Hi, we need a driverless floor carrier for our own fleet. We run internal transport in customers' factories with vehicles we build and service ourselves. It has to drive forwards and sideways, turn on the spot, and carry a powered roller conveyor with two lanes that load over its side. We'll build 30 a year. It's a mid-priced machine: cost counts, but a stopped production line costs us more.

It carries 1,600 kg on the rollers, at most 800 kg a lane, as flat-bottomed loads 600 mm wide and 1,000 mm long. The stations are fixed: roller tops 952 mm above the floor, lanes 800 mm apart between centres. Heights differ by up to 2 mm either way between sites, so we must be able to adjust on site. A load should cover 1.2 m in under 10 seconds. Fully laden it should do at least 0.7 m/s and turn in a 2.5 m aisle. Keep the body within 2.2 x 1.4 m and the empty vehicle under 1,100 kg, because of customers' goods lifts. Floors are dry concrete with hollows up to 10 mm under one wheel; leave 30 mm free under the body.

Our chargers are 24 V, and the wheel motors may be rated at 4.5 kW in all. It should last an 8-hour shift, then one person changes the battery using our trolleys. Their rollers stand 70 mm above the floor, and they locate on the vehicle with two 12 mm pegs, 20 mm long, 648 mm apart and 62 mm up. People walk around it, so ISO 3691-4 applies, with the electrics to IP30. Our technicians work on site with hand tools: they must reach drives and electrics without taking the conveyor off, and be able to tow a dead vehicle out of the way.

# The design

## What the load does to the vehicle

I allow 750 kg for the base with batteries and 200 kg for the conveyor. With 1,600 kg on top that is 2,550 kg, or 2,550 × 9.81 / 4 = 6.25 kN a wheel. One full lane is milder: it puts 1,190 kg on the nearer axle, against 1,275 kg with both full.

Starting at 1 m/s² with 3% rolling resistance takes 2,550 + 750 = 3,300 N. Moving an 800 kg load along a lane takes about 235 N at the same 3%.

## Closing sideways on a station, over a bad floor

| Question | Option | At the brief's limits | Result |
|---|---|---|---|
| Wheels | Two driven wheels and casters | Cannot close the gap to a station sideways | Out |
| | Two steered drives and casters | Casters swing at each change of direction and push the vehicle off line while it docks | Out |
| | Four mecanum wheels | Any direction at once, but all four must stay loaded | Chosen |
| Floor | Rigid axles | A 10 mm hollow leaves a wheel hanging | Out |
| | Four springs | The load adds 3.9 kN a wheel; 2 mm of sag needs 1.96 kN/mm. A 10 mm hollow then takes 1.96 × 10 / 4 = 4.9 kN off a wheel that carries 2.3 kN empty | Out |
| | One rocking axle | Follows the floor, no sag | Chosen |
| Lane drive | One 7 N m worm gearmotor | A brake stop with only one lane full reaches 3.5 m/s² and puts 800 × 3.5 × 0.025 = 70 N m on a gear that holds 40 | Out |
| | Two, six rollers each | 35 N m each, with the load in the lane's middle | Chosen |

Axle B rocks on two 20 mm pins on the centre line. Steel stops leave 5 mm at 314 mm from the pivot, so 0.9° each way, or 14 mm between its wheels. Rubber buffers of 600 N/mm bear from level on; a 10 mm hollow shifts only 0.74 kN between wheels. Axle A is the same carrier, blocked, so it takes the tilt while a load crosses a lane's end. If 800 kg rests on the end roller alone, 559 mm off centre, that is 4.4 kN m, and one wheel of axle A carries 6.25 + 4.4 / 0.892 = 11.2 kN at a standstill. Each pivot pin carries 6.25 kN, plus 2 × 240 / 0.314 = 1,530 N when the brakes close, at 16.5 mm from its bulkhead: 166 MPa.

## The mecanum wheel

The wheel is 310 mm across, with eight rollers at 45°. A roller 156 mm long on a 122 mm radius reaches atan(55/122) = 24° either side of its middle. It needs 22.5°, so the next roller takes over before the last one leaves.

Each roller has a steel core with polyurethane 11 mm thick at the crown, two needle bearings and a 20 mm hardened pin. With the whole wheel load over one bearing, the pin sees 5.56 kN × 18.7 mm = 104 N m, or 132 MPa; in the 11.2 kN case it is 237 MPa. Its ends lie in cradles milled into two iron plates.

## Four drives in line

| | Needed | Available |
|---|---|---|
| Wheel torque | 3,300 / 4 × 0.155 = 128 N m | 3.5 × 60 × 0.9 = 189 N m; 405 peak |
| Gearbox | 189 N m; 405 peak, but 450 without losses | 260 N m; 416 peak, so the drives' peak current has to be limited |
| Speed | 0.7 m/s | 3,000 / 60 = 50 rpm, 0.81 m/s |

Gearbox, motor, brake and encoder follow the axle in one line. They end 439 mm inside the wheel's middle, which leaves 14 mm between opposite encoders.

The floor contact wanders 55 mm along a mecanum wheel, so the outer bearing sees a lever of 58 + 55 mm. With rated side thrust the moment is 0.9 kN m. At the axle's weakest section, a groove bored to 40 in a 50 mm journal, 0.77 kN m gives 107 MPa, and the 11.2 kN case 151 MPa. Two tapered bearings in a flanged housing take this load and spare the gearbox.

## Two lanes at 952 mm

Each lane has twelve bought rollers, 50 × 2 mm and at both ends 50 × 3 mm, at 101.6 mm pitch. That is eight chain links, so 30-link loops run from roller to roller. If only three rollers carry a load, each tube sees 77 MPa. An end roller that carries 800 kg alone sees about 163 MPa; with 2 mm it would be 230, and S235 yields at 235. A 600 mm load on the station's centre line has 33 mm to the chain cover and 46 mm to the inner rail.

The chain covers drop over the rollers, so they are open under each one, where fingers could reach in from below. A finger guard on each outer rail closes these openings to 7 mm, 21 mm before the chains.

Eight 30 × 30 × 4 legs carry a subframe of 40 mm tube. A brake stop with one lane full loads them most. If the four legs under that lane take it all, each sees 900 × 3.5 / 4 = 790 N sideways: 76 MPa at the foot. Slots at the leg heads give 2.5 mm either way, and jack screws on the corner legs set the level.

## Battery between the axles

Two 12 V, 158 Ah blocks lie flat in a cassette that runs on twelve rollers, its underside at the trolley's 70 mm. About 125 kg at 3% takes 37 N to pull. Two spring bolts lock it. The live half of the connector is the finger-proof one, and a plastic lid covers the terminals.

## Materials and processes at 30 a year

| Pieces | Material | Process and what it asks |
|---|---|---|
| Bulkheads, floors, carriers | S235 | Laser, brake, weld; drive seats milled in the cheeks, which are welded on one mandrel |
| Rails, beams, legs, subframe | S235 bar and tube | Sawn, drilled, welded |
| Skins, lids, cassette, lane rails, covers, finger guards | S235 sheet | Laser, brake, powder coat |
| End shells | ABS, 3.8 mm | Thermoformed in a hollow tool, 60 a year; 1° draft, rounded edges |
| Wheel plates | Cast iron | Sand cast, 240 a year; milled only at hub and pins |
| Hubs, housings, roller cores | C45 | Turned |
| Axles, pivot pins | 42CrMo4 | Turned |
| Roller pins | Hardened shaft steel | Cut from ground shafting, ends tapped |
| Treads | Polyurethane, 95 Shore A | Pressed and cured on primed cores |
| Electrical plate, control panels | Aluminium 5052 | Laser |
| Cassette guides; battery lid | Acetal; PP | Milled; laser |

Motors, gearboxes, bearings, chains, conveyor rollers, batteries, scanners, switches and fasteners are bought.

## Power, signals and stopping

The drives draw 4,500 / 0.85 / 24 = 220 A, through a 355 A fuse and two contactors. Motor leads pass foam seals into a closed bay above the battery. The conveyor unplugs at two deck sockets.

Two 275° scanners on diagonal corners see all round. A normal stop ramps down at 1 m/s², so 0.33 m from full speed. If that fails, the brakes give 240 N m a wheel: 2.4 m/s² with both lanes full, 3.5 with one.

The controller lets the vehicle drive off only when both end sensors of each lane, 510 mm from its middle, see no load. A load then stands at most 10 mm off the middle, and one worm gear sees 70 × 0.51 = 36 N m in a brake stop. At 100 mm off it would be 42, against the 40 it holds.

## Assembly and service

Weld and coat the structures; build wheels and drives on the bench; hang the axles; fit the electrics, deck lids, legs and lanes. End shells and side skins go on under the finished conveyor, just before the cassette, and come off the same way: 6 mm pads hold the feet 2 mm clear of the skins. One M16 bolt frees a wheel and six M10 screws its drive. The electrical plate slides out sideways.

## Check against the brief

| Target | Verdict |
|---|---|
| 1,600 kg, 800 a lane | Missed at the end rollers' bearings: if one roller carries 800 kg alone, they must take 800 × 9.81 / 2 = 3.9 kN each, and which ones do so inside the sprocket's 41 mm hub has to be worked out with the rollers' maker. The rest to be tested: stresses are moderate with loads fully on the lanes |
| Station height ±2 mm | To be tested at rest: the slots give ±2.5 mm, but laden treads flatten by about 1.3 mm. Missed when a load crosses the end of the lane above axle B and the other lane is empty; see below |
| Lanes 800 mm apart, loads 600 x 1,000 mm | Met, 33 and 46 mm free beside a load; the lanes are 1,200 mm long |
| 1.2 m in 10 s | Met: 60 rpm gives 0.157 m/s, 7.6 s |
| 0.7 m/s laden | Met, 0.81 |
| 2.5 m aisle | Met, 2.25 m swept over the scanner pods |
| 2.2 × 1.4 m | Met, 1.973 × 1.254 m |
| 1,100 kg empty | 950 kg estimated; to be weighed. Windows in floor and bulkheads save about 30 kg |
| 10 mm hollows, 30 mm clearance | Hollows met, 14 mm. Clearance met on a flat floor, about 43 mm, but not yet shown with a wheel of axle A in a 10 mm hollow, which lowers that corner by 14 mm. Shells, skins and end-bay floors start 46 mm up: 46 − 1.3 − 14 = 30.7 mm, which leaves only 0.7 mm for tolerances. To be measured laden, and if it falls short these edges must start higher; from 40 mm up it would be about 25 |
| 24 V, 4.5 kW | Met, 4 × 1,125 W |
| 8-hour shift | To be tested: 3.8 kWh, of which lead-acid should give only about 80%, allows 380 W on average. Driving laden takes 750 × 0.7 / 0.9 / 0.85 = 686 W besides brakes and electronics, so what share of the shift is that? Above 380 / 686 = 55%, even without those, it needs a larger battery |
| Battery change, trolley | Met on sizes, also laden, when the treads flatten by about 1.3 mm: the peg holes are 16 mm high and spare 2 mm above and below, where 14 mm would spare only 1. Pull to be tested, also over the 1.3 mm step up to the trolley when laden |
| IP30 | Power bay and the conveyor's control box to be tested; a foam seal, pierced for the leads, fills the box's 200 × 50 mm opening, which an edging would leave open. Missed in the end bays, which are open at the scanner slots: their electrics need their own IP30 housings, whose sizes and cable entries have to be worked out. Missed at the battery too: its lid lies 4 mm above the tray's rim and 7 mm above the latch pockets, where a 2.5 mm probe must not enter, so it needs edges that close both gaps. Neither the wheel drives nor the lanes' gearmotors are enclosed; their makers must confirm IP30 |
| ISO 3691-4 | Missed while no stops hold a load on its lane, see below; the rest to be assessed |
| Service under the conveyor | Met: skins come off 2 mm under the feet, drives come out sideways, and the electrical plate's units pass 4 mm under the deck beams |
| Towing | A key and a 24 V socket on one end panel lift the brakes; to be tested. The base has no towing eye yet: it needs one, sized for at least the 750 N of rolling resistance |
| Cost | Not costed; to be worked out before release |

Weak spots:

- The rocking axle has no lock for transfers. If a load rides only on an end roller of the lane above that axle, and the other lane is empty, the body tips onto a stop and the lane's end drops about 8 mm. Axle B needs a lock that holds it at any angle during transfers. How it grips has to be worked out, for up to 4.4 kN m.
- Only friction on the braked rollers holds a load along its lane. At 3.5 m/s² it needs a coefficient of 0.36, and a lighter load needs more. Each lane end needs a stop sized for the impact, which springs hold up and power lowers only at a station. The force of the impact and the drive that lowers the stop have to be worked out.
- The brief gives no height for the loads. Pitch and roll in a brake stop are therefore left out of the stresses above, and tipping is to be tested. How tall are they? A height limit has to be worked out for the brake stop.

The model that follows doesn't have these changes yet. We can't release it without the axle lock, the lane stops, the end rollers' stronger bearings, the height limit, the towing eye, and for IP30 the battery lid's edges and the end bays' housings.

design.py (build123d, millimetres) builds the pieces and their assembly, and ends with product, the parts list, where each made piece names the folder of its shop programs. Its other words: bodies: what moves as one, the first standing still; joins: how the copies of a body hold; joints: a tree, each at 0 in the pose drawn; stops: copies that meet at the end of a range; couples: gears, screws, belts and cables; rolls: how it runs on the floor; cables: drawn only; order: each copy with the way it comes from, and how far; show: about six seconds of the product at work; along: threaded on before the wire is fixed; bends: pressed aside as the other moves; carries: the load of its use; yearly: how many are made in a year; spec: the ratings, loads, sizes and flows of such a product; drives: what moves each axis; tools: tool points with their payload. Part 1 of 4:

FILE: design.py
"""Floor carrier on four mecanum wheels, with a two-lane roller conveyor on its deck.

x runs along the vehicle (panel end A at -x), y across it (battery door at -y), z up.
Pieces that exist at both ends or sides are drawn for +x and -y, and turned half round for the other.
"""
import math
from functools import cache

from build123d import *


def sin(angle):
    return math.sin(math.radians(angle))


def cos(angle):
    return math.cos(math.radians(angle))


def tan(angle):
    return math.tan(math.radians(angle))


def sloped(x, z, angle):
    """A face of the end: its x runs across the vehicle, its y up the slope."""
    return Plane((x, 0, z), (0, 1, 0), (sin(angle), 0, cos(angle)))


def polar(radius, count, start=0):
    return [(radius * cos(start + k * 360 / count), radius * sin(start + k * 360 / count)) for k in range(count)]


def corners(x, y):
    return [(a * x, b * y) for a in (-1, 1) for b in (-1, 1)]


CLEAR = {3: 3.4, 4: 4.5, 5: 5.5, 6: 6.6, 8: 9, 10: 11, 12: 13.5, 16: 17.5}  # ISO 273 clearance holes
PITCH = {3: 0.5, 4: 0.7, 5: 0.8, 6: 1, 8: 1.25, 10: 1.5, 12: 1.75, 16: 2, 22: 1.5, 50: 1.5}
SINK = {4: (9, 4.8), 5: (11.2, 5.8)}  # head and hole for ISO 10642
LEAD_IN, PRESS, LIGHT_PRESS = 0.5, 0.04, 0.015

# Body
LENGTH, WIDTH, DECK, SKIRT = 1973, 1254, 420, 40
HEM = 46  # shells and skins end here; their lean is measured from SKIRT
POD_OUT, POD_R, POD_TOP, POD_BLEND = 80, 112, 245, 90
END, SIDE = LENGTH / 2 - POD_OUT, WIDTH / 2 - POD_OUT
POD = (LENGTH / 2 - POD_R, POD_R - WIDTH / 2)
LEAN = 1  # draft of the upright walls
SEAM = 700  # the end shells part from the side skins here
CORNER_R, EDGE_R, POD_ROOT_R, CREASE_R, INNER_CREASE_R, SHELL_T = 195, 10, 3, 3, 4, 3.8
BROW, SLOPE = 249, 43
RECESS_W, LIP_X, LIP_Z, RECESS_L, PANEL_SLOPE, BACK_SLOPE = 580, 877, 232, 186, 35, 82
SLOPE_PLANE, PANEL_PLANE = sloped(END, BROW, SLOPE), sloped(LIP_X, LIP_Z, PANEL_SLOPE)
BACK_PLANE = sloped(LIP_X - RECESS_L * cos(PANEL_SLOPE), LIP_Z + RECESS_L * sin(PANEL_SLOPE), BACK_SLOPE)
SLOT_Z, SLOT_H, SLOT_END_D = 103, 45, 125
SLOT_ENDS = [(END + 45, -350), (END - SIDE + 350 + 45, -SIDE - 45)]
LAMP_AT, LAMP_L, LAMP_W, LAMP_STUD = [(-412, 138), (412, 138)], 196, 46, 75
SKIN_T, SKIN_FLANGE_Y, ARCH_R, LINER_T, LINER_W = 4, 445, 164, 2, 70
LINER_RISE = 10  # the liner's crown stands above the arch, clear of a wheel that rocks up
FLANGE_SCREWS = [(-160, -456), (160, -456)]
SKIN_PLANE = Plane((0, -SIDE, SKIRT), (1, 0, 0), (0, -cos(LEAN), sin(LEAN)))
DOOR_W, DOOR_Z, DOOR_H, DOOR_GAP = 610, 66, 146, 2
PEG_HOLE, PEG_X, PEG_Z, PEG_DEPTH = (16, 16), 324, 62, 25  # beside the door, for the pegs of the battery trolley
SPEAKER_AT, SPEAKER_D = (238, 310 - SKIRT), 100
LID_SEAM, LID_GAP, LID_SCREW_Y, LID_SCREW_X, END_LID_SCREW_X = 273, 0.5, 275, 218, (400, 580)
DECK_SOCKET, DECK_POWER = (200, 0), (200, 70)

# Control panel: places across and up its slope
PANEL_T, PANEL_FOOT, PANEL_HEAD, PANEL_WIDE, PANEL_NARROW = 3, 5, 179, 254, 214
PANEL_SCREWS = [(-227, 26), (227, 26), (-203, 158), (203, 158)]
WINDOW, WINDOW_AT, WINDOW_R = (380, 160), (0, 90), 18
BUTTON_HOLE = 22.3  # IEC 60947-5-1
SCREEN_AT, SCREEN, SCREEN_CUT, SCREEN_STUDS = (0, 111), (216, 122), (186, 100), corners(100, 45)
CONTROLS = {"stop": (0, 26), "reset": (-76, 26), "start": (78, 26), "beacon": (170, 115), "halt": (-146, 58), "main": (-150, 120), "usb": (159, 44), "ethernet": (213, 56)}
REAR_CONTROLS = {name: CONTROLS[name] for name in ("stop", "reset", "start", "beacon")} | {"release": CONTROLS["halt"], "rescue": CONTROLS["usb"]}  # end B

# Frame
FRAME_TOP, FRAME_FOOT, BULKHEAD_T, INNER_X, OUTER_X = DECK - SKIN_T, 46, 10, 328, 685
FRAME_L = 2 * (OUTER_X + BULKHEAD_T)
RAIL_Y, RAIL_W, RAIL_T = 480, 100, 15
BEAM_Y, BEAM_W, BEAM_H, BEAM_T = 300, 80, 120, 4
CABLE_WAY, CABLE_WAY_Z, CABLE_WAY_R = (440, 110), 330, 25
FLOOR_T, FLOOR_TOP, FLOOR_Y = 6, 62, 542
BAY_FLOOR = FRAME_FOOT + FLOOR_T
FLOOR_WINDOW, FLOOR_WINDOWS = (400, 250), [(0, -320), (0, 0), (0, 320)]
WALL_WINDOW, WALL_WINDOWS = (230, 110), [(-215, 150), (215, 150)]
CLAMP_HOLE_D, CLAMP_HOLES = 7.5, [(-370, 150), (370, 150)]  # hold a bulkhead on the mill's plate
RIB_Y, RIB_L, RIB_H = 260, 170, 140
LEDGE, LEDGE_T, LEDGE_TOP, LEDGE_L = 30, 5, 223, 1076
SKIN_SCREWS = {INNER_X: 152 - SKIRT, OUTER_X: 100 - SKIRT}
BATTEN, BATTEN_L, BATTEN_AT, BATTEN_HOLE, FRONT_BATTEN_HOLE = 25, 120, 335 - SKIRT, 35, 100
BATTEN_DOWEL_L, LIFTING_EYE = 20, 16
SCANNER_OUT = 35  # from the middle of its pod, so that it sees along both walls
SCANNER_AT = Pos(POD[0] + SCANNER_OUT, POD[1] - SCANNER_OUT, BAY_FLOOR) * Rot(0, 0, -45)
SCANNER_FEET, SCANNER_BACK, SCANNER_SCREWS = [(-85, -30), (-85, 30)], -53, [(-36, 135), (36, 135)]
SCANNER_T, SCANNER_Z = 3, (46, 102, 160)  # it hangs head down, its window in the slot
CAMERA_AT, CAMERA_EARS = (840, 0), [(0, -35), (0, 35)]
BAY_UNIT_AT, BAY_UNIT_FEET = (785, 150), corners(50, 85)

# Axles and wheels
WHEEL_D, AXLE_X, WHEEL_Y = 310, 508, 446
AXLE_Z = WHEEL_D / 2
ROLLERS, ROLLER_ANGLE, ROLLER_D, ROLLER_END_D, ROLLER_L, TREAD_R = 8, 45, 66, 43.9, 156, 2
ROLLER_R = (WHEEL_D - ROLLER_D) / 2
CORE_D, CORE_END_D, CORE_LAND, CORE_BORE = 44, 33, 30, 22
PIN_D, PIN_THREAD, PIN_FLOAT, PIN_CHAMFER = 20, 18, 0.6, 1
NEEDLE_D, NEEDLE_L, LIP_SEAL_L = 26, 16, 4  # ISO 3245 HK 2016 behind a lip seal SD 20x26x4
THRUST_D, THRUST_T, THRUST_PLAY = 32, 4, 0.2
SHOULDER_SCREW = (8, 10, 6, 11)  # ISO 7379: shoulder, its length, thread, its length
LUG_SEAT = ROLLER_L / 2 + THRUST_T + 2 * THRUST_PLAY
LUG_CAST, PIN_END, LUG_BORE, LUG_OUT = 80, 87, 92, 100  # along a roller, from its middle
SEAT_W, CRADLE_W = 34, 20.1
RIM_R, RIM_IN, RIM_OUT, VALLEY, DISH_R, DISH_MOUTH, DISH_FOOT, LUG_HOLES, CAST_R = 150, 42, 88, 54, 62, 106, 138, (8.4, 14), 4
HUB_WEB, HUB_FACE, HUB_END, HUB_D, SPIGOT_D, HUB_BOLTS = 8, 22, 26, 124, 68, polar(48, 4, 45)
DOWEL_D, DOWEL_SEAT, DOWEL_L, DOWEL_AT = 8, 7.98, 40, [(-48, 0)]  # lines up the lugs of both plates
HUB_BORE, KEY_W, KEY_H, KEY_L, KEY_SINK, KEYWAY_TOP = 45, 14, 9, 40, 5.5, 26.3  # DIN 6885
END_WASHER_D, END_WASHER_T = 56, 12

# Wheel drive, along the axle from the wheel's middle
JOURNAL_D, COLLAR_D, BEARING_D, BEARING_W = 50, 56, 80, 20  # ISO 355 32010 X
NOSE, OUTER_BEARING, INNER_BEARING, AXLE_TAIL = -38, -68, -112, -126
HOUSING_D, FLANGE_D, FLANGE_T, FLANGE_FACE, PILOT_D, GEAR_FACE, GEAR_PILOT = 100, 196, 14, -122, 152, -132, 90
MOUNT_SCREWS, GEAR_SCREWS = polar(87, 6, 30), polar(65, 4, 45)
GEAR_SHAFT, GEAR_KEY, GEAR_SOCKET, GEAR_L, MOTOR_L, BRAKE_L, ENCODER_L = 32, 10, 64, 120, 125, 38, 24
MOTOR_FACE = GEAR_FACE - GEAR_L
BRAKE_FACE = MOTOR_FACE - MOTOR_L
ENCODER_FACE = BRAKE_FACE - BRAKE_L
BRAKE_SCREWS, ENCODER_SCREWS = polar(38, 3, 60), polar(24, 2, 90)
RATIO, MOTOR_NM, MOTOR_PEAK_NM, GEAR_EFFICIENCY, MOTOR_RPM = 60, 3.5, 7.5, 0.9, 3000
WHEEL_RPM = MOTOR_RPM / RATIO

# Axle carriers
CARRIER_GAP, CARRIER_T, CARRIER_Z, CHEEK_T, CHEEK_Z = 8, 8, (58, 250), 20, (48, 261)
CARRIER_X = (INNER_X + BULKHEAD_T + CARRIER_GAP - AXLE_X, OUTER_X - CARRIER_GAP - AXLE_X)
CHEEK_Y = WHEEL_Y + FLANGE_FACE - CHEEK_T
PIVOT_D, BUSH_D, BUSH_L, BUSH_FLANGE, BOSS_D, BOSS_L, BOSS_OUT = 20, 25, 25, 3.5, 50, 30, 4
PIVOT_SCREWS = polar(25, 3, 90)
AXLE_PAD, ROCK = (80, BEAM_W, 10), 0.9
AXLE_PAD_Z = FRAME_TOP - BEAM_H - AXLE_PAD[2]
BUFFER_X, BUFFER_D, BUFFER_H = -20, 30, AXLE_PAD_Z - CHEEK_Z[1]  # it bears on its pad from the level position on
AXLE_STOP_X, AXLE_STOP_H = 22, 20  # steel on steel at the end of the rocker's range

# Battery cassette
BATTERY = (561, 283, 125)  # 12 V 158 Ah front-terminal block, lying flat
TERMINAL_X, TERMINAL_Y, TERMINAL_Z, TERMINAL_H = 262, 111, 85, 16
TRAY_T, TRAY_Z, TRAY_H, TRAY_FRONT, BATTERY_GAP, FOAM = 4, 70, 125, -541.5, 3.5, (40, 50, 5)
DOOR_T, DOOR_SCREWS = 4, [(x, z) for x in (-270, 270) for z in (89, 183)]
POCKET_X, POCKET_W, POCKET_Z, POCKET_DEPTH = 200, 54, (76, 188), 48
BATTERY_Y = [TRAY_FRONT + POCKET_DEPTH + BATTERY_GAP + BATTERY[1] * k for k in (0.5, 1.5)]
TRAY_X, TRAY_BACK = BATTERY[0] / 2 + BATTERY_GAP + TRAY_T, BATTERY_Y[1] + BATTERY[1] / 2 + BATTERY_GAP + TRAY_T
TERMINAL_TOP = TRAY_Z + TRAY_T + TERMINAL_Z + TERMINAL_H
LATCH_Z, LATCH_EARS, LATCH_OUT, LATCH_LIFT = 96, [(-17, 30), (17, 30)], 10, 16
LATCH_Y = TRAY_FRONT + POCKET_DEPTH - TRAY_T - LATCH_OUT
GRIP_Z, GRIP, GRIP_CUT, GRIP_SCREWS = 159, (200, 77), (172, 56), corners(93, 31)
STRAP_W, STRAP_T, STRAP_SCREW_Z, STRAP_ADJUST = 40, 2, 178, 4
BATTERY_TOP, BATTERY_LID_T = TRAY_Z + TRAY_T + BATTERY[2], 2
SLIDE_L, SLIDE_Y, SLIDE_W, SLIDE_H, SLIDE_WALL, SLIDE_SCREWS = 700, -185, 50, 25, 20, [(-15, y) for y in (-290, 0, 290)]
SLIDE_STEP, SLIDE_RAMP, SLIDE_MOUTH, SLIDE_FLARE = TRAY_Z - FLOOR_TOP - 1, (25, 4), 35, (75, 16)  # ramp and flare: length, and how much they take up
RUNNER_D, RUNNER_W, RUNNER_WINDOW, RUNNER_EARS = 25, 20, (28, 32), [(0, -24), (0, 24)]  # the tray runs on these rollers
RUNNER_AT, RUNNER_Z = [(x, -495 + 106 * k) for x in (-240, 240) for k in range(6)], TRAY_Z - RUNNER_D / 2 - FLOOR_TOP
PLUG_AT, PLUG_EARS, PLUG_L, SOCKET_FEET = (250, 165), [(-18, -42), (18, -42)], 45, [(-20, 25), (20, 25)]
SLIDE_PLAY, PLUG_GAP, LATCH_HOLE, CASSETTE_STOP, CASSETTE_STOP_X = 1, 1, (14, 11), (40, 20, 35), 235
CONTACT_D, CONTACT_X, CONTACT_POST = 14, 14, 5
SOCKET_Y, SOCKET_T = TRAY_BACK + 2 * PLUG_L + PLUG_GAP, 4

# Electrical plate
PLATE, PLATE_T = (2 * INNER_X - 4, LEDGE_L), 6  # it spreads the heat of the drives
PLATE_SCREWS = corners(INNER_X - 18, 385)
DRIVE_AT, DRIVE_FEET = corners(205, 150), corners(82, 45)
CONTACTOR_AT, CONTACTOR_FEET = [(-48, 125), (48, 125)], [(0, -40), (0, 40)]
FUSE_AT, FUSE_FEET = (0, 240), [(-62, 0), (62, 0)]
PRECHARGE_AT, BRAKE_RELAY_AT, RELAY_FEET = (-55, -232), (55, -232), [(-44, 0), (44, 0)]
CONVERTER_AT, CONVERTER_FEET = (-215, 0), corners(72, 35)
BAR_X, BAR_Y, BAR, BAR_POSTS, INSULATOR_H = 45, -80, (25, 250, 6), (-110, 110), 30
BAR_LUGS, CUBE_FUSE = (-80, -52, 52, 80, -26, 26), (21, 21, 10)  # four drives, conveyor, converter; the feed is bolted on in the middle
BOARD, BOARD_T, BOARD_AT, BOARD_HOLES, STANDOFF_H, STANDOFF_D = (160, 100), 1.6, (215, 0), corners(75, 45), 14, 4.2
LEAD_WAY_AT, LEAD_WAY, MAIN_LEAD_D = (125, 385), (70, 70), 15

# Legs and subframe
LEG_X, LEG_Y, LEG, LEG_T, LEG_R = (-632, -329, 329, 632), 489, 30, 4, 6
FOOT, FOOT_T, FOOT_BOLTS = (120, 80), 8, corners(45, 25)
FOOT_PAD, FOOT_PAD_T = (110, 78), 6  # holds the foot clear of the skin, so that the skin comes off under the conveyor
FOOT_Z = FRAME_TOP + FOOT_PAD_T
SUB_L, SUB_W, SUB_Z, TUBE, TUBE_T, TUBE_R = 1600, 1100, 713, 40, 3, 4
SUB_X, SUB_Y = (SUB_L - TUBE) / 2, (SUB_W - TUBE) / 2
HEAD_T, HEAD_W, HEAD_IN, HEAD_BOLT_X, LEG_ADJUST = 8, 80, 100, 26, 5
HEAD_Z = SUB_Z - HEAD_T
GUSSET_T, GUSSET_Z, GUSSET_SCREWS, GUSSET_EYE = 5, 590, (605, 637), (35, 632)
NUT_BAR, SLEEVE_D, SLEEVE_T, RIVET_NUT_D, RIVET_NUT_L = (110, 18, 12), 12, 1.5, 9, 14  # inside the tubes
JACK_D, JACK_L, JACK_THREAD = 25, 50, 20
POST_X, POST_TOP, UPPER_Z, PAD_T = (80, SUB_X), 860, 775, 8
TAB_X, TAB = (163, 346, 498, 673), (28, 28, 6)
UPPER_X = sum(POST_X) / 2
DOCK_X, DOCK_Y, DOCK_W, DOCK_H, DOCK_T, DOCK_EYE, DOCK_BOLTS = 398, -536, 184, 48, 4, 24, (52, 128)
BOX_X, BOX_Y, BOX_L, BOX_Z, BOX_T, BOX_TUBE_X, BOX_SCREW_Y = 158, -270, 400, 615, 1.5, 184, 160
BOX_WAY, BOX_WAY_Z = (200, 50), 44
BOX_BOARD_AT, BOX_DRIVER_AT, BOX_DRIVER_FEET = (0, -110), [(-70, 40), (70, 40)], [(0, -55), (0, 55)]
TERMINALS, TERMINALS_AT, TERMINALS_FEET = (200, 24, 20), (0, 145), [(-108, 0), (108, 0)]
DISTRIBUTOR, DISTRIBUTOR_AT, DISTRIBUTOR_FEET = (104, 24, 20), (0, 175), [(-60, 0), (60, 0)]
STOP_Y, STOP_Z, STOP_PLATE_T, STOP_PLATE_SCREWS, STOP_BOX_SCREWS = 472, 806, 4, (-35, 35), [(0, -28), (0, 28)]

# Lanes
CHAIN_PITCH, CHAIN_ROLLER, CHAIN_PLATE, CHAIN_INNER, CHAIN_W, TEETH, TOOTH_W = 12.7, 8.5, 11.8, 7.75, 14.5, 14, 7.2  # ISO 606 08B-1
SPROCKET_R = CHAIN_PITCH / 2 / sin(180 / TEETH)
SPROCKET_D, SPROCKET_HUB = 61.5, 41
LANE_ROLLERS, LANE_PITCH, LANE_Z, LANE_L = 12, 8 * CHAIN_PITCH, 927, 1200
LANE_Y = [(k - (LANE_ROLLERS - 1) / 2) * LANE_PITCH for k in range(LANE_ROLLERS)]
LANE_T, LANE_FOOT, WEB_IN, WEB_OUT, INNER_TOP, OUTER_TOP = 4, POST_TOP + PAD_T, 54, 793, 996, 976
LANE_BOLT_X, LANE_BOLT_Y, LANE_ADJUST, PAD, PAD_EDGE = (110, 712), (508, 590), 5, (105, 106), 17
FLANGE_CORNER_R = 2  # of the inner rails, where a hand passes
COVER_X, COVER_T, COVER_HOLE_X, COVER_HOLES, COVER_HOLE_PITCH, COVER_SCREW_Y = 733, 2, 776, 23, 50, (-450, 0, 450)
COVER_LIP, COVER_CORNER, COVER_SPACER_H, END_HOLE_Y = 12, 10, INNER_TOP - COVER_T - OUTER_TOP, 580
FINGER_GUARD_X, FINGER_GUARD_TOP, FINGER_GUARD_L, FINGER_GUARD_TAB = COVER_X - 0.5, 915, 1190, 24
FINGER_GUARD_Y = [k * LANE_PITCH for k in (-4, -2, 0, 2, 4)]  # its screws, midway between rollers
CONVEYOR_D, CONVEYOR_T, CONVEYOR_X, SPINDLE_D, SPINDLE_THREAD = 50, 2, (60, 745), 16, 23
END_ROLLER_T = 3  # a load that crosses a lane's end may rest on one roller
ROW_X, HEAD_END, HEAD_SPIGOT, HEAD_COLLAR, END_PLAY = (759, 779), 788, 15, 3, 1
ZONE_Y = 3 * LANE_PITCH
ZONE_DROP = math.sqrt((10 * CHAIN_PITCH) ** 2 - (LANE_PITCH / 2) ** 2)  # ten links on each flank
ZONE_Z, ZONE_X, ZONE_SHAFT, ZONE_NM, ZONE_RPM = LANE_Z - ZONE_DROP, 735, 14, 7, 60
ZONE_PEAK_NM, ZONE_SCREWS, HANGER_W, HANGER_T, HANGER_SCREW_Y, CHAIN_ADJUST = 12, corners(28, 28), 168, 6, 55, 6
GUARD_X, GUARD_T, GUARD_Z, GUARD_SCREW_X, GUARD_SCREW_Z = 805, 2, (768, 880), 788, (782, 848)
SENSOR, SENSOR_X, SENSOR_Y, SENSOR_EAR, SENSOR_LEAD, LEAD_HOLE = (46, 20, 30), 25, (-510, -92, 92, 510), 16, 55, 10


# ---------------------------------------------------------------- features

def rod(d, z0, z1, at=((0, 0),), mode=Mode.ADD):
    """Round bosses along z."""
    with Locations(*[(x, y, min(z0, z1)) for x, y in at]):
        Cylinder(d / 2, abs(z1 - z0), align=(Align.CENTER, Align.CENTER, Align.MIN), mode=mode)


def bore(d, z0, z1, at=((0, 0),)):
    rod(d, z0, z1, at, Mode.SUBTRACT)


def pad(shape, z0, z1, at=((0, 0),), mode=Mode.ADD):
    """A rounded rectangle (width, depth, corner radius), raised along z."""
    with BuildSketch(Plane.XY.offset(z0)) as outline:
        with Locations(*at):
            RectangleRounded(*shape) if len(shape) == 3 else Rectangle(*shape)
    extrude(outline.sketch, amount=z1 - z0, mode=mode)


def pocket(shape, z0, z1, at=((0, 0),)):
    pad(shape, z0, z1, at, Mode.SUBTRACT)


def facing(point, normal):
    return Location(Plane(point, z_dir=normal))


def holes(d, depth, places):
    """Holes that go in against the z of each place."""
    with Locations(*places):
        Cylinder(d / 2, depth, align=(Align.CENTER, Align.CENTER, Align.MAX), mode=Mode.SUBTRACT)


def countersinks(d, depth, places, under=0):
    """under: how far the screw's head lies below the face."""
    with Locations(*places):
        CounterSinkHole(SINK[d][1] / 2, SINK[d][0] / 2 + under, depth, 90)


def slots(d, travel, depth, plane, at):
    """For screws that can be set along the plane's y; they go in against its normal."""
    with BuildSketch(plane) as outline:
        with Locations(*at):
            SlotCenterToCenter(travel, d, rotation=90)
    extrude(outline.sketch, amount=depth, dir=-plane.z_dir, mode=Mode.SUBTRACT)


def turned(*profile):
    """Revolves corners (diameter, z) about z; a third number chamfers that corner."""
    corner, outline = [Vector(p[0] / 2, p[1]) for p in profile], []
    for k, p in enumerate(profile):
        sides = (corner[k - 1], corner[(k + 1) % len(corner)])
        outline += [corner[k] + (side - corner[k]).normalized() * p[2] for side in sides] if len(p) > 2 else [corner[k]]
    with BuildSketch(Plane.XZ) as section:
        with BuildLine():
            Polyline(*outline, close=True)
        make_face()
    revolve(section.sketch, Axis.Z)


def folded(plane, path, t, r, start, end):
    """Sheet of thickness t on the left of a path, with inside bend radius r, from start to end along the plane's normal."""
    near = [Vector(p) for p in path]
    left = [Vector(a.Y - b.Y, b.X - a.X).normalized() for a, b in zip(near, near[1:])]
    far = [p + (m + n) * (t / (1 + m.dot(n))) for p, m, n in zip(near, left[:1] + left, left + left[-1:])]
    with BuildSketch(plane.offset(start)) as section:
        with BuildLine():
            Polyline(*near, *far[::-1], close=True)
        make_face()
        for p, q, m, n in zip(near[1:], far[1:], left, left[1:]):
            for point, outside in ((p, m.cross(n).Z > 0), (q, m.cross(n).Z < 0)):
                fillet(section.vertices().sort_by_distance(point)[0], r + t * outside)
    extrude(section.sketch, amount=end - start, dir=plane.z_dir)


def tube(width, height, wall, r, length):
    """Hollow section along x, about the origin."""
    with BuildSketch(Plane.YZ) as section:
        RectangleRounded(width, height, r)
        RectangleRounded(width - 2 * wall, height - 2 * wall, max(r - wall, 0.5), mode=Mode.SUBTRACT)
    extrude(section.sketch, amount=length / 2, both=True)


def hexagon(flats, z0, z1, mode=Mode.ADD):
    with BuildSketch(Plane.XY.offset(z0)) as outline:
        RegularPolygon(flats / 2, 6, major_radius=False)
    extrude(outline.sketch, amount=z1 - z0, mode=mode)


def inside_skin(z):
    return SIDE - SKIN_T / cos(LEAN) - (z - SKIRT) * tan(LEAN)


def foot_pads():
    return [(x, -SKIN_FLANGE_Y - FOOT_PAD[1] / 2) for x in LEG_X]


def foot_bolts():
    return [(x + dx, dy - LEG_Y) for x in LEG_X for dx, dy in FOOT_BOLTS]


# ---------------------------------------------------------------- skin

def pod_outline(grow):
    """The scanner pod in plan, with the hollow blends that run out into both walls."""
    corner = (END + grow - 0.5, 0.5 - SIDE - grow)
    with BuildSketch() as plan:
        with Locations(Pos(*POD) * Rot(0, 0, -45) * Pos(-60, 0)):
            SlotCenterToCenter(120, 2 * (POD_R + grow))
        with Locations(corner):
            Rectangle(250, 250, align=(Align.MAX, Align.MIN))
        roots = [v for v in plan.vertices() if 100 < math.dist((v.X, v.Y), corner) < 200 and min(abs(v.X - corner[0]), abs(v.Y - corner[1])) < 0.01]
        fillet(roots, POD_BLEND - grow)
    return plan.sketch


def end_outline(grow, back):
    with BuildSketch() as plan:
        with Locations((back, 0)):
            Rectangle(END + grow - back, 2 * (SIDE + grow), align=(Align.MIN, Align.CENTER))
        fillet(plan.vertices().group_by(Axis.X)[-1], CORNER_R + grow)
    return plan.sketch


@cache
def shell_body(wall=0, past=0):
    """The end as one solid, a wall's thickness under the paint, running past its open edges."""
    back, low, r, middle = SEAM - 100, SKIRT - 30, EDGE_R - wall, SIDE - CORNER_R - 10
    grow = (SKIRT - low) * tan(LEAN) - wall
    foot = Plane.XY.offset(low)
    flanks = [Plane(SLOPE_PLANE.from_local_coords((s * RECESS_W / 2, 0, 0)), z_dir=SLOPE_PLANE.z_dir - SLOPE_PLANE.x_dir * s) for s in (1, -1)]
    with BuildPart() as cheek:
        extrude(foot * end_outline(grow, back), amount=DECK - wall - low, dir=(0, 0, 1))
        draft([f for f in cheek.faces() if abs(f.normal_at().Z) < 0.1], foot, LEAN)
        for face in (SLOPE_PLANE.offset(-wall), flanks[0].offset(-wall), Plane.XZ.offset(-100)):
            split(bisect_by=face, keep=Keep.BOTTOM)
        fillet([e for f in cheek.faces() if f.normal_at().Z > 0.3 for e in f.edges() if e.center().X > back + 10 and e.center().Y > 101], r)
    with BuildPart() as lip:
        with BuildSketch(Plane.XZ) as section:
            top = LIP_Z - wall
            Polygon((back + 10, low), (END + grow, low), (END + grow - (top - low) * tan(LEAN), top), (back + 10, top), align=None)
            fillet(section.vertices().group_by(Axis.Y)[-1].sort_by(Axis.X)[-1], r)
        extrude(amount=middle, both=True)
    with BuildPart() as back_wall:
        pad((200, 2 * middle), 100, DECK - wall, [(back + 110, 0)])
        split(bisect_by=BACK_PLANE.offset(-wall), keep=Keep.BOTTOM)
        fillet(back_wall.edges().group_by(Axis.Z)[-1].sort_by(Axis.X)[-1], r)
    with BuildPart() as pod:
        extrude(foot * pod_outline(grow), amount=POD_TOP - wall - low, dir=(0, 0, 1))
        draft([f for f in pod.faces() if abs(f.normal_at().Z) < 0.1], foot, LEAN)
        fillet(pod.edges().group_by(Axis.Z)[-1], r)
        split(bisect_by=flanks[1].offset(-wall - 5), keep=Keep.BOTTOM)
    with BuildPart() as body:
        add(cheek.part)
        mirror(about=Plane.XZ)
        add(lip.part)
        add(back_wall.part)
        with BuildSketch(PANEL_PLANE.offset(-wall)):
            with Locations((0, -8)):
                Rectangle(RECESS_W, RECESS_L + 20, align=(Align.CENTER, Align.MIN))
        extrude(amount=-130)
        add(pod.part)
        split(bisect_by=Plane.YZ.offset(SEAM - past))
        split(bisect_by=Plane.XY.offset(HEM - past))
    return body.part


def panel_window():
    with BuildSketch() as window:
        with Locations(WINDOW_AT):
            RectangleRounded(*WINDOW, WINDOW_R)
        with Locations(Pos(*CONTROLS["ethernet"]) * Pos(-WINDOW_R * 2, 0)):
            SlotCenterToCenter(4 * WINDOW_R, 2 * WINDOW_R)
    return window.sketch


def lamp_places():
    return [Location(SLOPE_PLANE) * Pos(*at) for at in LAMP_AT]


def creases(body):
    """The sharp edges that lie in a hollow."""
    found = []
    for edge in body.edges():
        p = edge.position_at(0.5)
        a, b = (face.normal_at(p) for face in body.faces() if edge in face.edges())
        if a.dot(b) < 0.99 and body.is_inside(p + (a - b).normalized() * 0.3):
            found.append(edge)
    return found


def blended_body(wall=0, past=0):
    """With the blends at the root of the pod and round the panel's recess."""
    with BuildPart() as body:
        add(shell_body(wall, past))
        root = (END - CORNER_R + (CORNER_R - wall) * cos(45), CORNER_R - SIDE - (CORNER_R - wall) * sin(45), POD_TOP - wall)
        fillet(body.edges().sort_by_distance(root)[0], POD_ROOT_R + wall)
        fillet(creases(body.part), INNER_CREASE_R if wall else CREASE_R)
    return body.part


@cache
def make_end_shell():
    (x1, y1), (x2, y2) = SLOT_ENDS
    with BuildPart() as shell:
        add(blended_body())
        add(blended_body(SHELL_T, 20), mode=Mode.SUBTRACT)
        with BuildSketch(Plane.XY.offset(SLOT_Z)):  # the scanner looks out here
            Polygon((x2, y2 - 100), (x1 + 100, y2 - 100), (x1 + 100, y1), (END - 50, y1), (x2, 50 - SIDE), align=None)
            with Locations(*SLOT_ENDS):
                Circle(SLOT_END_D / 2)
        extrude(amount=SLOT_H, mode=Mode.SUBTRACT)
        extrude(PANEL_PLANE.offset(1) * panel_window(), amount=SHELL_T + 2, dir=-PANEL_PLANE.z_dir, mode=Mode.SUBTRACT)
        holes(CLEAR[5], SHELL_T + 1, [Location(PANEL_PLANE) * Pos(*at) for at in PANEL_SCREWS])
        holes(CLEAR[5], SHELL_T + 1, [at * Pos(0, v) for at in lamp_places() for v in (-LAMP_STUD, LAMP_STUD)])
        holes(10, SHELL_T + 1, lamp_places())
    return shell.part


@cache
def make_side_batten():
    """Bonded inside the shell, and screwed to the bulkhead"""
    with BuildPart() as batten:
        pad((BATTEN, BATTEN_L), 0, BATTEN)
        bore(6, 0, BATTEN, [(0, -BATTEN_HOLE), (0, BATTEN_HOLE)])
    return batten.part


@cache
def make_front_batten():
    """Its two dowels drop into the bay's floor"""
    with BuildPart() as batten:
        pad((BATTEN, 2 * FRONT_BATTEN_HOLE + 50), 0, BATTEN)
        bore(DOWEL_SEAT, 0, BATTEN, [(0, -FRONT_BATTEN_HOLE), (0, FRONT_BATTEN_HOLE)])
    return batten.part


def skin_screws():
    return [Location(SKIN_PLANE) * Pos(s * (x + BULKHEAD_T / 2), v) for s in (-1, 1) for x, v in SKIN_SCREWS.items()]


def side_skin(door):
    with BuildPart() as skin:
        path = [(-SKIN_FLANGE_Y, DECK), ((DECK - SKIRT) * tan(LEAN) - SIDE, DECK), ((HEM - SKIRT) * tan(LEAN) - SIDE, HEM)]
        folded(Plane.YZ, path, SKIN_T, EDGE_R - SKIN_T, LID_GAP - SEAM, SEAM - LID_GAP)
        with BuildSketch(SKIN_PLANE):
            with Locations((-AXLE_X, AXLE_Z - SKIRT - 100), (AXLE_X, AXLE_Z - SKIRT - 100)):
                SlotCenterToCenter(200, 2 * ARCH_R, rotation=90)
            with Locations(SPEAKER_AT):
                Circle(SPEAKER_D / 2 + 0.25)
            if door:
                with Locations((0, DOOR_Z + DOOR_H / 2 - SKIRT)):
                    RectangleRounded(DOOR_W, DOOR_H, 3)
                with Locations((-PEG_X, PEG_Z - SKIRT), (PEG_X, PEG_Z - SKIRT)):
                    RectangleRounded(*PEG_HOLE, 1)
        extrude(amount=-SKIN_T - 1, mode=Mode.SUBTRACT)
        pocket((FOOT_PAD[0] + 2, FOOT_PAD[1] + 2), FRAME_TOP, DECK, foot_pads())
        countersinks(4, SKIN_T, [(x, y, DECK) for x, y in FLANGE_SCREWS])
        countersinks(5, SKIN_T + 1, skin_screws())
    return skin.part


@cache
def make_door_skin():
    return side_skin(door=True)


@cache
def make_far_skin():
    """The far side has no door"""
    return side_skin(door=False)


@cache
def make_arch_liner():
    with BuildPart() as liner:
        with BuildSketch():
            with Locations((0, LINER_RISE - 100)):
                SlotCenterToCenter(200, 2 * (ARCH_R + LINER_T), rotation=90)
                SlotCenterToCenter(200, 2 * ARCH_R, rotation=90, mode=Mode.SUBTRACT)
            split(bisect_by=Plane.XZ.offset(AXLE_Z - HEM), keep=Keep.BOTTOM)
        extrude(amount=-LINER_W)
    return liner.part


@cache
def make_middle_lid():
    with BuildPart() as lid:
        pad((2 * LID_SEAM - LID_GAP, 2 * (SKIN_FLANGE_Y - LID_GAP), 2), -SKIN_T, 0)
        countersinks(4, SKIN_T, corners(LID_SCREW_X, LID_SCREW_Y))
        bore(BUTTON_HOLE, -SKIN_T, 0, [DECK_SOCKET, DECK_POWER])
    return lid.part


@cache
def make_end_lid():
    with BuildPart() as lid:
        pad((SEAM - LID_SEAM - LID_GAP, 2 * (SKIN_FLANGE_Y - LID_GAP), 2), -SKIN_T, 0, [((SEAM + LID_SEAM) / 2, 0)])
        countersinks(4, SKIN_T, [(x, s * LID_SCREW_Y) for x in END_LID_SCREW_X for s in (-1, 1)])
    return lid.part


def control_plate(controls, screen):
    with BuildPart() as plate:
        with BuildSketch() as outline:
            Polygon((-PANEL_WIDE, PANEL_FOOT), (PANEL_WIDE, PANEL_FOOT), (PANEL_NARROW, PANEL_HEAD), (-PANEL_NARROW, PANEL_HEAD), align=None)
            fillet(outline.vertices(), 15)
        extrude(amount=PANEL_T)
        bore(CLEAR[5], 0, PANEL_T, PANEL_SCREWS)
        bore(BUTTON_HOLE, 0, PANEL_T, controls.values())
        if screen:
            pocket((SCREEN_CUT[0] + 1, SCREEN_CUT[1] + 1, 2), 0, PANEL_T, [SCREEN_AT])
            bore(CLEAR[4], 0, PANEL_T, [(SCREEN_AT[0] + u, SCREEN_AT[1] + v) for u, v in SCREEN_STUDS])
    return plate.part


@cache
def make_front_panel():
    return control_plate(CONTROLS, screen=True)


@cache
def make_rear_panel():
    return control_plate(REAR_CONTROLS, screen=False)


# ---------------------------------------------------------------- frame

def side_batten_places():
    """Against the outer bulkhead's outer face, and a glue line off the shell's leaning wall."""
    y = inside_skin(SKIRT + BATTEN_AT) - 0.02 - BATTEN / 2
    return [Location(Plane.YZ.offset(OUTER_X + BULKHEAD_T)) * Pos(s * y, SKIRT + BATTEN_AT) * Rot(0, 0, s * LEAN) for s in (-1, 1)]


def bulkhead(x):
    """Drawn lying: x across the vehicle, y up from the floor."""
    shoulder, rail = FRAME_TOP - RAIL_T, RAIL_Y - RAIL_W / 2 - 0.2
    bend, beyond = DECK - EDGE_R, RAIL_Y + RAIL_W / 2 + 0.2
    half = [(inside_skin(FRAME_FOOT), FRAME_FOOT), (inside_skin(bend), bend), (beyond, FRAME_TOP), (beyond, shoulder), (rail, shoulder), (rail, FRAME_TOP)]
    with BuildPart() as plate:
        with BuildSketch():
            Polygon(*half, *[(-y, z) for y, z in half[::-1]], align=None)
            with Locations((-BEAM_Y, FRAME_TOP), (BEAM_Y, FRAME_TOP)):
                Rectangle(BEAM_W + 0.4, 2 * BEAM_H, mode=Mode.SUBTRACT)
            with Locations((0, CABLE_WAY_Z)):
                RectangleRounded(*CABLE_WAY, CABLE_WAY_R, mode=Mode.SUBTRACT)
            with Locations(*WALL_WINDOWS):
                RectangleRounded(*WALL_WINDOW, 30, mode=Mode.SUBTRACT)
            if x == INNER_X:
                with Locations((-SIDE, PEG_Z), (SIDE, PEG_Z)):
                    Rectangle(2 * PEG_DEPTH, PEG_HOLE[1], mode=Mode.SUBTRACT)
        extrude(amount=BULKHEAD_T)
        bore(CLAMP_HOLE_D, 0, BULKHEAD_T, CLAMP_HOLES)
        bore(PIVOT_D, 0, BULKHEAD_T, [(0, AXLE_Z)])
        bore(8, 0, BULKHEAD_T, [(u, AXLE_Z + v) for u, v in PIVOT_SCREWS])
        mouth = SKIN_PLANE.from_local_coords((0, SKIN_SCREWS[x], -SKIN_T))
        holes(5, 14, [facing((s * mouth.Y, mouth.Z, BULKHEAD_T / 2), (-s * cos(LEAN), sin(LEAN), 0)) for s in (-1, 1)])
        if x == OUTER_X:
            screws = [(at * Pos(0, v)).position for at in side_batten_places() for v in (-BATTEN_HOLE, BATTEN_HOLE)]
            bore(CLEAR[6], 0, BULKHEAD_T, [(p.Y, p.Z) for p in screws])
    return plate.part


@cache
def make_inner_bulkhead():
    return bulkhead(INNER_X)


@cache
def make_outer_bulkhead():
    return bulkhead(OUTER_X)


@cache
def make_top_rail():
    with BuildPart() as rail:
        pad((FRAME_L, RAIL_W), -RAIL_T, 0)
        bore(8, -RAIL_T, 0, [(x, y + RAIL_Y) for x, y in foot_bolts()])
        bore(4, -RAIL_T, 0, [(x, y + RAIL_Y) for x, y in FLANGE_SCREWS])
        bore(LIFTING_EYE, -RAIL_T, 0, [(x, RAIL_Y - LEG_Y) for x in (min(LEG_X), max(LEG_X))])  # for eyebolts, to hoist the chassis
    return rail.part


@cache
def make_deck_beam():
    with BuildPart() as beam:
        tube(BEAM_W, BEAM_H, BEAM_T, 2 * BEAM_T, FRAME_L)
        bore(4, BEAM_H / 2 - BEAM_T, BEAM_H / 2, [(s * x, BEAM_Y - LID_SCREW_Y) for s in (-1, 1) for x in (LID_SCREW_X, *END_LID_SCREW_X)])
    return beam.part


@cache
def make_axle_pad():
    """Leads an axle's stop into both walls of the beam."""
    with BuildPart() as plate:
        pad((*AXLE_PAD[:2], 3), 0, AXLE_PAD[2])
    return plate.part


@cache
def make_cassette_stop():
    with BuildPart() as block:
        pad(CASSETTE_STOP[:2], 0, CASSETTE_STOP[2])
    return block.part


def slide_places():
    return [Pos(s * (TRAY_X + SLIDE_PLAY), SLIDE_Y, FLOOR_TOP) * Rot(0, 0, 90 - 90 * s) for s in (-1, 1)]


def runner_places():
    return [Pos(x, y, FLOOR_TOP) for x, y in RUNNER_AT]


def plan_of(places, points):
    return [tuple((at * Pos(*p)).position)[:2] for at in places for p in points]


@cache
def make_tunnel_floor():
    with BuildPart() as floor:
        pad((2 * INNER_X, 2 * FLOOR_Y), -FLOOR_T, 0)
        bore(5, -FLOOR_T, 0, plan_of(slide_places(), SLIDE_SCREWS))
        bore(6, -FLOOR_T, 0, plan_of([Pos(PLUG_AT[0], SOCKET_Y)], SOCKET_FEET))
        pocket((*FLOOR_WINDOW, 30), -FLOOR_T, 0, FLOOR_WINDOWS)
        pocket((*LATCH_HOLE, 5), -FLOOR_T, 0, [(-POCKET_X, LATCH_Y), (POCKET_X, LATCH_Y)])
        pocket((*RUNNER_WINDOW, 2), -FLOOR_T, 0, RUNNER_AT)
        bore(4, -FLOOR_T, 0, plan_of(runner_places(), RUNNER_EARS))
        pocket((PEG_HOLE[0], 2 * PEG_DEPTH), -FLOOR_T, 0, [(-PEG_X, -SIDE), (PEG_X, -SIDE)])
    return floor.part


FRONT_BATTEN_X = END - SHELL_T - (BAY_FLOOR + BATTEN - SKIRT) * tan(LEAN) - BATTEN / 2


@cache
def make_bay_floor():
    with BuildPart() as floor:
        with BuildSketch():
            add(end_outline(-8, SEAM - 100))
            add(pod_outline(-8))
            split(bisect_by=Plane.YZ.offset(OUTER_X + BULKHEAD_T))
        extrude(amount=-FLOOR_T, dir=(0, 0, 1))
        bore(6, -FLOOR_T, 0, plan_of([SCANNER_AT], SCANNER_FEET))
        bore(5, -FLOOR_T, 0, plan_of([Pos(*CAMERA_AT)], CAMERA_EARS) + plan_of([Pos(*BAY_UNIT_AT)], BAY_UNIT_FEET))
        bore(32, -FLOOR_T, 0, [CAMERA_AT])
        bore(DOWEL_D + 0.5, -FLOOR_T, 0, [(FRONT_BATTEN_X, s * FRONT_BATTEN_HOLE) for s in (-1, 1)])
    return floor.part


@cache
def make_bay_rib():
    with BuildPart() as rib:
        with BuildSketch():
            Polygon((0, 0), (RIB_L, 0), (RIB_L, 15), (15, RIB_H), (0, RIB_H), align=None)
        extrude(amount=FLOOR_T / 2, both=True)
    return rib.part


@cache
def make_ledge():
    with BuildPart() as ledge:
        with BuildSketch(Plane.XZ):
            Polygon((0, 0), (LEDGE, 0), (LEDGE, LEDGE_T), (LEDGE_T, LEDGE_T), (LEDGE_T, LEDGE), (0, LEDGE), align=None)
        extrude(amount=LEDGE_L / 2, both=True)
        bore(5, 0, LEDGE_T, [(INNER_X - x, y) for x, y in PLATE_SCREWS if x > 0])
    return ledge.part


@cache
def make_scanner_bracket():
    with BuildPart() as bracket:
        folded(Plane.XZ, [(SCANNER_BACK - 48, 0), (SCANNER_BACK, 0), (SCANNER_BACK, SCANNER_Z[2] - 5)], SCANNER_T, SCANNER_T, -50, 50)
        bore(CLEAR[6], 0, SCANNER_T, SCANNER_FEET)
        holes(CLEAR[5], SCANNER_T, [facing((SCANNER_BACK, y, z), (1, 0, 0)) for y, z in SCANNER_SCREWS])
    return bracket.part


def plate_screws():
    """Where the units are screwed to the electrical plate."""
    units = [(DRIVE_AT, DRIVE_FEET), (CONTACTOR_AT, CONTACTOR_FEET), ([FUSE_AT], FUSE_FEET), ([PRECHARGE_AT, BRAKE_RELAY_AT], RELAY_FEET), ([CONVERTER_AT], CONVERTER_FEET)]
    return [(x + u, y + v) for places, feet in units for x, y in places for u, v in feet]


@cache
def make_electrical_plate():
    with BuildPart() as plate:
        pad((*PLATE, 5), 0, PLATE_T)
        bore(CLEAR[5], 0, PLATE_T, PLATE_SCREWS)
        bore(5, 0, PLATE_T, plate_screws())
        bore(6, 0, PLATE_T, [(x, BAR_Y + y) for x in (-BAR_X, BAR_X) for y in BAR_POSTS])
        bore(STANDOFF_D, 0, PLATE_T, plan_of([Pos(*BOARD_AT)], BOARD_HOLES))
        pocket((*LEAD_WAY, 15), 0, PLATE_T, [LEAD_WAY_AT])
    return plate.part


@cache
def make_busbar():
    with BuildPart() as bar:
        pad((*BAR[:2], 3), 0, BAR[2])
        bore(CLEAR[6], 0, BAR[2], [(0, y) for y in BAR_POSTS])
        bore(6, 0, BAR[2], [(0, y) for y in BAR_LUGS])
        bore(8, 0, BAR[2])
    return bar.part


@cache
def make_controller_board():
    with BuildPart() as board:
        pad(BOARD, 0, BOARD_T)
        bore(3.2, 0, BOARD_T, BOARD_HOLES)
    return board.part


# ---------------------------------------------------------------- axle carriers and drives

@cache
def make_carrier_channel():
    (x0, x1), (z0, z1) = CARRIER_X, CARRIER_Z
    with BuildPart() as channel:
        folded(Plane.XZ, [(x0, z1), (x0, z0), (x1, z0), (x1, z1)], CARRIER_T, 12, -CHEEK_Y, CHEEK_Y)
        holes(BOSS_D + 0.4, x1 - x0, [facing((x1, 0, AXLE_Z), (1, 0, 0))])
    return channel.part


@cache
def make_carrier_cheek():
    """Drawn lying, about the axle."""
    (x0, x1), (z0, z1) = CARRIER_X, CHEEK_Z
    with BuildPart() as cheek:
        pad((x1 - x0, z1 - z0, 10), -CHEEK_T / 2, CHEEK_T / 2, [((x0 + x1) / 2, (z0 + z1) / 2 - AXLE_Z)])
        bore(PILOT_D, -CHEEK_T / 2, CHEEK_T / 2)
        bore(10, -CHEEK_T / 2, CHEEK_T / 2, [(v, u) for u, v in MOUNT_SCREWS])
        holes(8, 18, [facing((x, z1 - AXLE_Z, 0), (0, 1, 0)) for x in (BUFFER_X, AXLE_STOP_X)])
    return cheek.part


@cache
def make_pivot_boss():
    with BuildPart() as boss:
        turned((BUSH_D, 0, LEAD_IN), (BOSS_D, 0, LEAD_IN), (BOSS_D, -BOSS_L, LEAD_IN), (BUSH_D, -BOSS_L))
    return boss.part


@cache
def make_pivot_bush():
    with BuildPart() as bush:
        turned((PIVOT_D, BUSH_FLANGE, LEAD_IN), (44, BUSH_FLANGE), (44, 0), (BUSH_D + 0.05, 0), (BUSH_D + 0.05, -BUSH_L, LEAD_IN), (PIVOT_D, -BUSH_L))
    return bush.part


@cache
def make_pivot_pin():
    tip = -BULKHEAD_T - CARRIER_GAP + BOSS_OUT - BUSH_L
    journal = PIVOT_D - 0.1  # the bush closes by 0.04 as it is pressed in
    with BuildPart() as pin:
        turned((0, 8), (70, 8, LEAD_IN), (70, 0), (journal, 0), (journal, tip, 1), (0, tip))
        bore(CLEAR[8], 0, 8, PIVOT_SCREWS)
    return pin.part


@cache
def make_bearing_housing():
    front, back, seat = OUTER_BEARING, INNER_BEARING + BEARING_W, BEARING_D - PRESS
    pilot = PILOT_D - 0.3  # the cheek is welded after its seat is milled
    with BuildPart() as housing:
        turned((seat, NOSE, 1), (HOUSING_D, NOSE, 1), (HOUSING_D, FLANGE_FACE + FLANGE_T, 3), (FLANGE_D, FLANGE_FACE + FLANGE_T, 1),
               (FLANGE_D, FLANGE_FACE), (pilot, FLANGE_FACE), (pilot, GEAR_FACE, 1), (GEAR_PILOT, GEAR_FACE, LEAD_IN),
               (GEAR_PILOT, INNER_BEARING), (seat, INNER_BEARING, LEAD_IN), (seat, back), (BEARING_D - 8, back), (BEARING_D - 8, front), (seat, front))
        bore(CLEAR[10], FLANGE_FACE, FLANGE_FACE + FLANGE_T, MOUNT_SCREWS)
        bore(CLEAR[8], GEAR_FACE, FLANGE_FACE + FLANGE_T, GEAR_SCREWS)
    return housing.part


AXLE_END, AXLE_THREAD, GEAR_KEYWAY = HUB_END - 2, 38, GEAR_SHAFT / 2 + 3.3  # DIN 6885, 10 x 8
RELIEF_D, RELIEF = 40, (54, 62)  # the slotting tool runs out of the keyway into this groove
NUT_THREAD_END = INNER_BEARING + 2  # under the cone, so that the nut can set the bearings


@cache
def make_wheel_axle():
    seat, journal, shoulder = HUB_BORE - 0.02, JOURNAL_D + 0.02, OUTER_BEARING + BEARING_W
    with BuildPart() as axle:
        turned((0, AXLE_END), (seat, AXLE_END, 1), (seat, -HUB_END), (COLLAR_D, -HUB_END, LEAD_IN), (COLLAR_D, shoulder, 1), (journal, shoulder),
               (journal, NUT_THREAD_END + 2), (JOURNAL_D, NUT_THREAD_END + 1), (JOURNAL_D, AXLE_TAIL, 1), (GEAR_SHAFT, AXLE_TAIL, LEAD_IN), (GEAR_SHAFT, AXLE_TAIL + GEAR_SOCKET), (0, AXLE_TAIL + GEAR_SOCKET))
        bore(16, AXLE_END - AXLE_THREAD, AXLE_END)
        with BuildSketch(Plane.YZ.offset(HUB_BORE / 2 - KEY_SINK)):
            SlotOverall(KEY_L, KEY_W, rotation=90)
        extrude(amount=KEY_H, mode=Mode.SUBTRACT)
        bore(RELIEF_D, AXLE_TAIL + RELIEF[0], AXLE_TAIL + RELIEF[1])
        pocket((GEAR_KEYWAY, GEAR_KEY), AXLE_TAIL, AXLE_TAIL + RELIEF[0], [(GEAR_KEYWAY / 2, 0)])
    return axle.part


# ---------------------------------------------------------------- mecanum wheel

def roller_place(k, hand):
    return Rot(0, 0, k * 360 / ROLLERS) * Pos(ROLLER_R, 0, 0) * Rot(-hand * ROLLER_ANGLE, 0, 0)

def by_roller(along, across):
    """(y, z) of a point so far along the first roller and so far out from it."""
    return (along * sin(ROLLER_ANGLE) - across * cos(ROLLER_ANGLE), along * cos(ROLLER_ANGLE) + across * sin(ROLLER_ANGLE))


@cache
def wheel_dish():
    """A dish whose rim is notched into teeth."""
    with BuildPart() as lug_face:
        top, foot = RIM_OUT + 5, LUG_OUT / cos(ROLLER_ANGLE)
        with BuildSketch(Plane.YZ):
            Polygon((foot - VALLEY, VALLEY), (RIM_R + 20, VALLEY), (RIM_R + 20, top), (foot - top, top), align=None)
        extrude(amount=RIM_R + 20)
    with BuildPart() as valley:
        with BuildSketch(Plane.YZ.rotated((0, 0, 360 / ROLLERS))):
            Polygon((-80, VALLEY - 7), (-22, VALLEY - 7), (50, RIM_OUT + 10), (-80, RIM_OUT + 10), align=None)
        extrude(amount=RIM_R + 20)
        add(lug_face.part, mode=Mode.INTERSECT)
        root = valley.vertices().group_by(Axis.Z)[0].sort_by_distance((0, 0, 0))[0]
        fillet([e for e in valley.edges() if e.distance_to(root) < 0.01 and e.center().Z > VALLEY + 1], CAST_R)
    with BuildPart() as dish:
        turned((0, HUB_WEB), (DISH_FOOT, HUB_WEB), (2 * DISH_R + 54, RIM_IN), (2 * RIM_R, RIM_IN), (2 * RIM_R - 2, RIM_OUT - 12), (2 * RIM_R - 22, RIM_OUT),
               (2 * DISH_MOUTH, RIM_OUT), (2 * DISH_R + 8, HUB_FACE + 2), (0, HUB_FACE + 2))
        fillet([e for e in dish.edges().filter_by(GeomType.CIRCLE) if round(e.radius) in (DISH_R + 4, DISH_R + 27, DISH_MOUTH, RIM_R - 11, RIM_R - 1)], CAST_R)
        with PolarLocations(0, ROLLERS):
            add(valley.part, mode=Mode.SUBTRACT)
    return dish.part


@cache
def wheel_casting():
    """One flank of each tooth seats a roller's pin, the other hoods the roller."""
    with BuildPart() as hood:
        section = [by_roller(LUG_CAST, -40), by_roller(LUG_CAST, 26), by_roller(2, 39)]
        extrude(Face(Wire.make_polygon([(68 + z / 2, y, z) for y, z in section])), amount=90, dir=(1, 0, 0))
        fillet(hood.edges().group_by(Axis.Z)[-1], CAST_R)
    with BuildPart() as casting:
        add(wheel_dish())
        with PolarLocations(0, ROLLERS):
            add(hood.part, mode=Mode.SUBTRACT)
    return casting.part


@cache
def make_right_wheel_plate():
    seats = [roller_place(k, 1) for k in range(ROLLERS)]
    with BuildPart() as plate:
        add(wheel_casting())
        bore(HUB_D, HUB_FACE, HUB_FACE + 2)
        bore(SPIGOT_D, HUB_WEB, HUB_FACE)
        chamfer([e for e in plate.edges(Select.LAST).filter_by(GeomType.CIRCLE) if abs(e.center().Z - HUB_WEB) < 0.01 and abs(e.radius - SPIGOT_D / 2) < 0.01], LEAD_IN)
        bore(CLEAR[12], HUB_WEB, HUB_FACE, HUB_BOLTS)
        bore(DOWEL_D + 0.1, HUB_WEB, HUB_FACE, DOWEL_AT)
        for width, floor in ((SEAT_W, LUG_SEAT), (CRADLE_W, PIN_END)):  # the load presses the pin's end into its cradle
            with BuildSketch(*[Plane(at * Pos(SEAT_W, 0, floor)) for at in seats]):
                SlotCenterToCenter(2 * SEAT_W, width)
            extrude(amount=LUG_CAST - floor - 1, mode=Mode.SUBTRACT)
        holes(LUG_HOLES[0], LUG_OUT - LUG_CAST, [at * Pos(0, 0, LUG_OUT) for at in seats])
        holes(LUG_HOLES[1], LUG_OUT - LUG_BORE + 1, [at * Pos(0, 0, LUG_OUT + 1) for at in seats])
    return plate.part


@cache
def make_left_wheel_plate():
    with BuildPart() as plate:
        add(make_right_wheel_plate())
        mirror(about=Plane.XZ, mode=Mode.REPLACE)
    return plate.part


@cache
def make_wheel_hub():
    spigot = SPIGOT_D - 0.05
    with BuildPart() as hub:
        turned((HUB_BORE, HUB_END, LEAD_IN), (spigot, HUB_END, 1), (spigot, HUB_WEB), (HUB_D, HUB_WEB, LEAD_IN),
               (HUB_D, -HUB_WEB, LEAD_IN), (spigot, -HUB_WEB), (spigot, -HUB_END, 1), (HUB_BORE, -HUB_END, LEAD_IN))
        bore(CLEAR[12], -HUB_WEB, HUB_WEB, HUB_BOLTS)
        bore(DOWEL_SEAT, -HUB_WEB, HUB_WEB, DOWEL_AT)
        pocket((KEYWAY_TOP, KEY_W), -HUB_END, HUB_END, [(KEYWAY_TOP / 2, 0)])
    return hub.part


@cache
def make_hub_ring():
    with BuildPart() as ring:
        rod(HUB_D - 2, HUB_FACE, HUB_END)
        bore(SPIGOT_D + 1, HUB_FACE, HUB_END)
        bore(CLEAR[12], HUB_FACE, HUB_END, HUB_BOLTS)
    return ring.part


@cache
def make_end_washer():
    with BuildPart() as washer:
        rod(END_WASHER_D, 0, END_WASHER_T)
        bore(CLEAR[16], 0, END_WASHER_T)
    return washer.part


@cache
def core_barrel():
    """Two arcs run out of a short land, so that no ridge cuts into the tread"""
    with BuildPart() as barrel:
        with BuildSketch(Plane.XZ):
            with BuildLine():
                land = Line((CORE_D / 2, -CORE_LAND / 2), (CORE_D / 2, CORE_LAND / 2))
                top = TangentArc(land @ 1, (CORE_END_D / 2, ROLLER_L / 2), tangent=(0, 1))
                foot = TangentArc(land @ 0, (CORE_END_D / 2, -ROLLER_L / 2), tangent=(0, -1))
                Polyline(top @ 1, (0, ROLLER_L / 2), (0, -ROLLER_L / 2), foot @ 1)
            make_face()
        revolve(axis=Axis.Z)
    return barrel.part


@cache
def make_roller_core():
    end = ROLLER_L / 2
    with BuildPart() as core:
        add(core_barrel())
        bore(CORE_BORE, -end, end)
        for s in (-1, 1):
            bore(NEEDLE_D - LIGHT_PRESS, s * end, s * (end - LIP_SEAL_L - NEEDLE_L))
        chamfer(core.edges().filter_by(GeomType.CIRCLE).filter_by(lambda e: e.radius < NEEDLE_D / 2 and abs(e.center().Z) > end - 1), LEAD_IN)
    return core.part


@cache
def make_roller_tread():
    """11 thick at the crown, and bonded to its primed core."""
    with BuildPart() as tread:
        with BuildSketch(Plane.XZ) as section:
            with BuildLine():
                crown = ThreePointArc((ROLLER_END_D / 2, ROLLER_L / 2), (ROLLER_D / 2, 0), (ROLLER_END_D / 2, -ROLLER_L / 2))
                Polyline(crown @ 0, (0, ROLLER_L / 2), (0, -ROLLER_L / 2), crown @ 1)
            make_face()
            fillet(section.vertices().group_by(Axis.X)[-1], TREAD_R)
        revolve(axis=Axis.Z)
        add(core_barrel(), mode=Mode.SUBTRACT)
    return tread.part


@cache
def make_roller_pin():
    """Shafting is sold ground to h6, with a skin of 60 HRC for the needles and a soft core for the threads.
    The outer end is screwed tight to its lug; the inner end floats on a shoulder screw."""
    inner = PIN_FLOAT - PIN_END
    with BuildPart() as pin:
        turned((0, PIN_END), (PIN_D, PIN_END, PIN_CHAMFER), (PIN_D, inner, PIN_CHAMFER), (0, inner))
        bore(8, PIN_END, PIN_END - PIN_THREAD)
        bore(SHOULDER_SCREW[2], inner, inner + PIN_THREAD)
    return pin.part
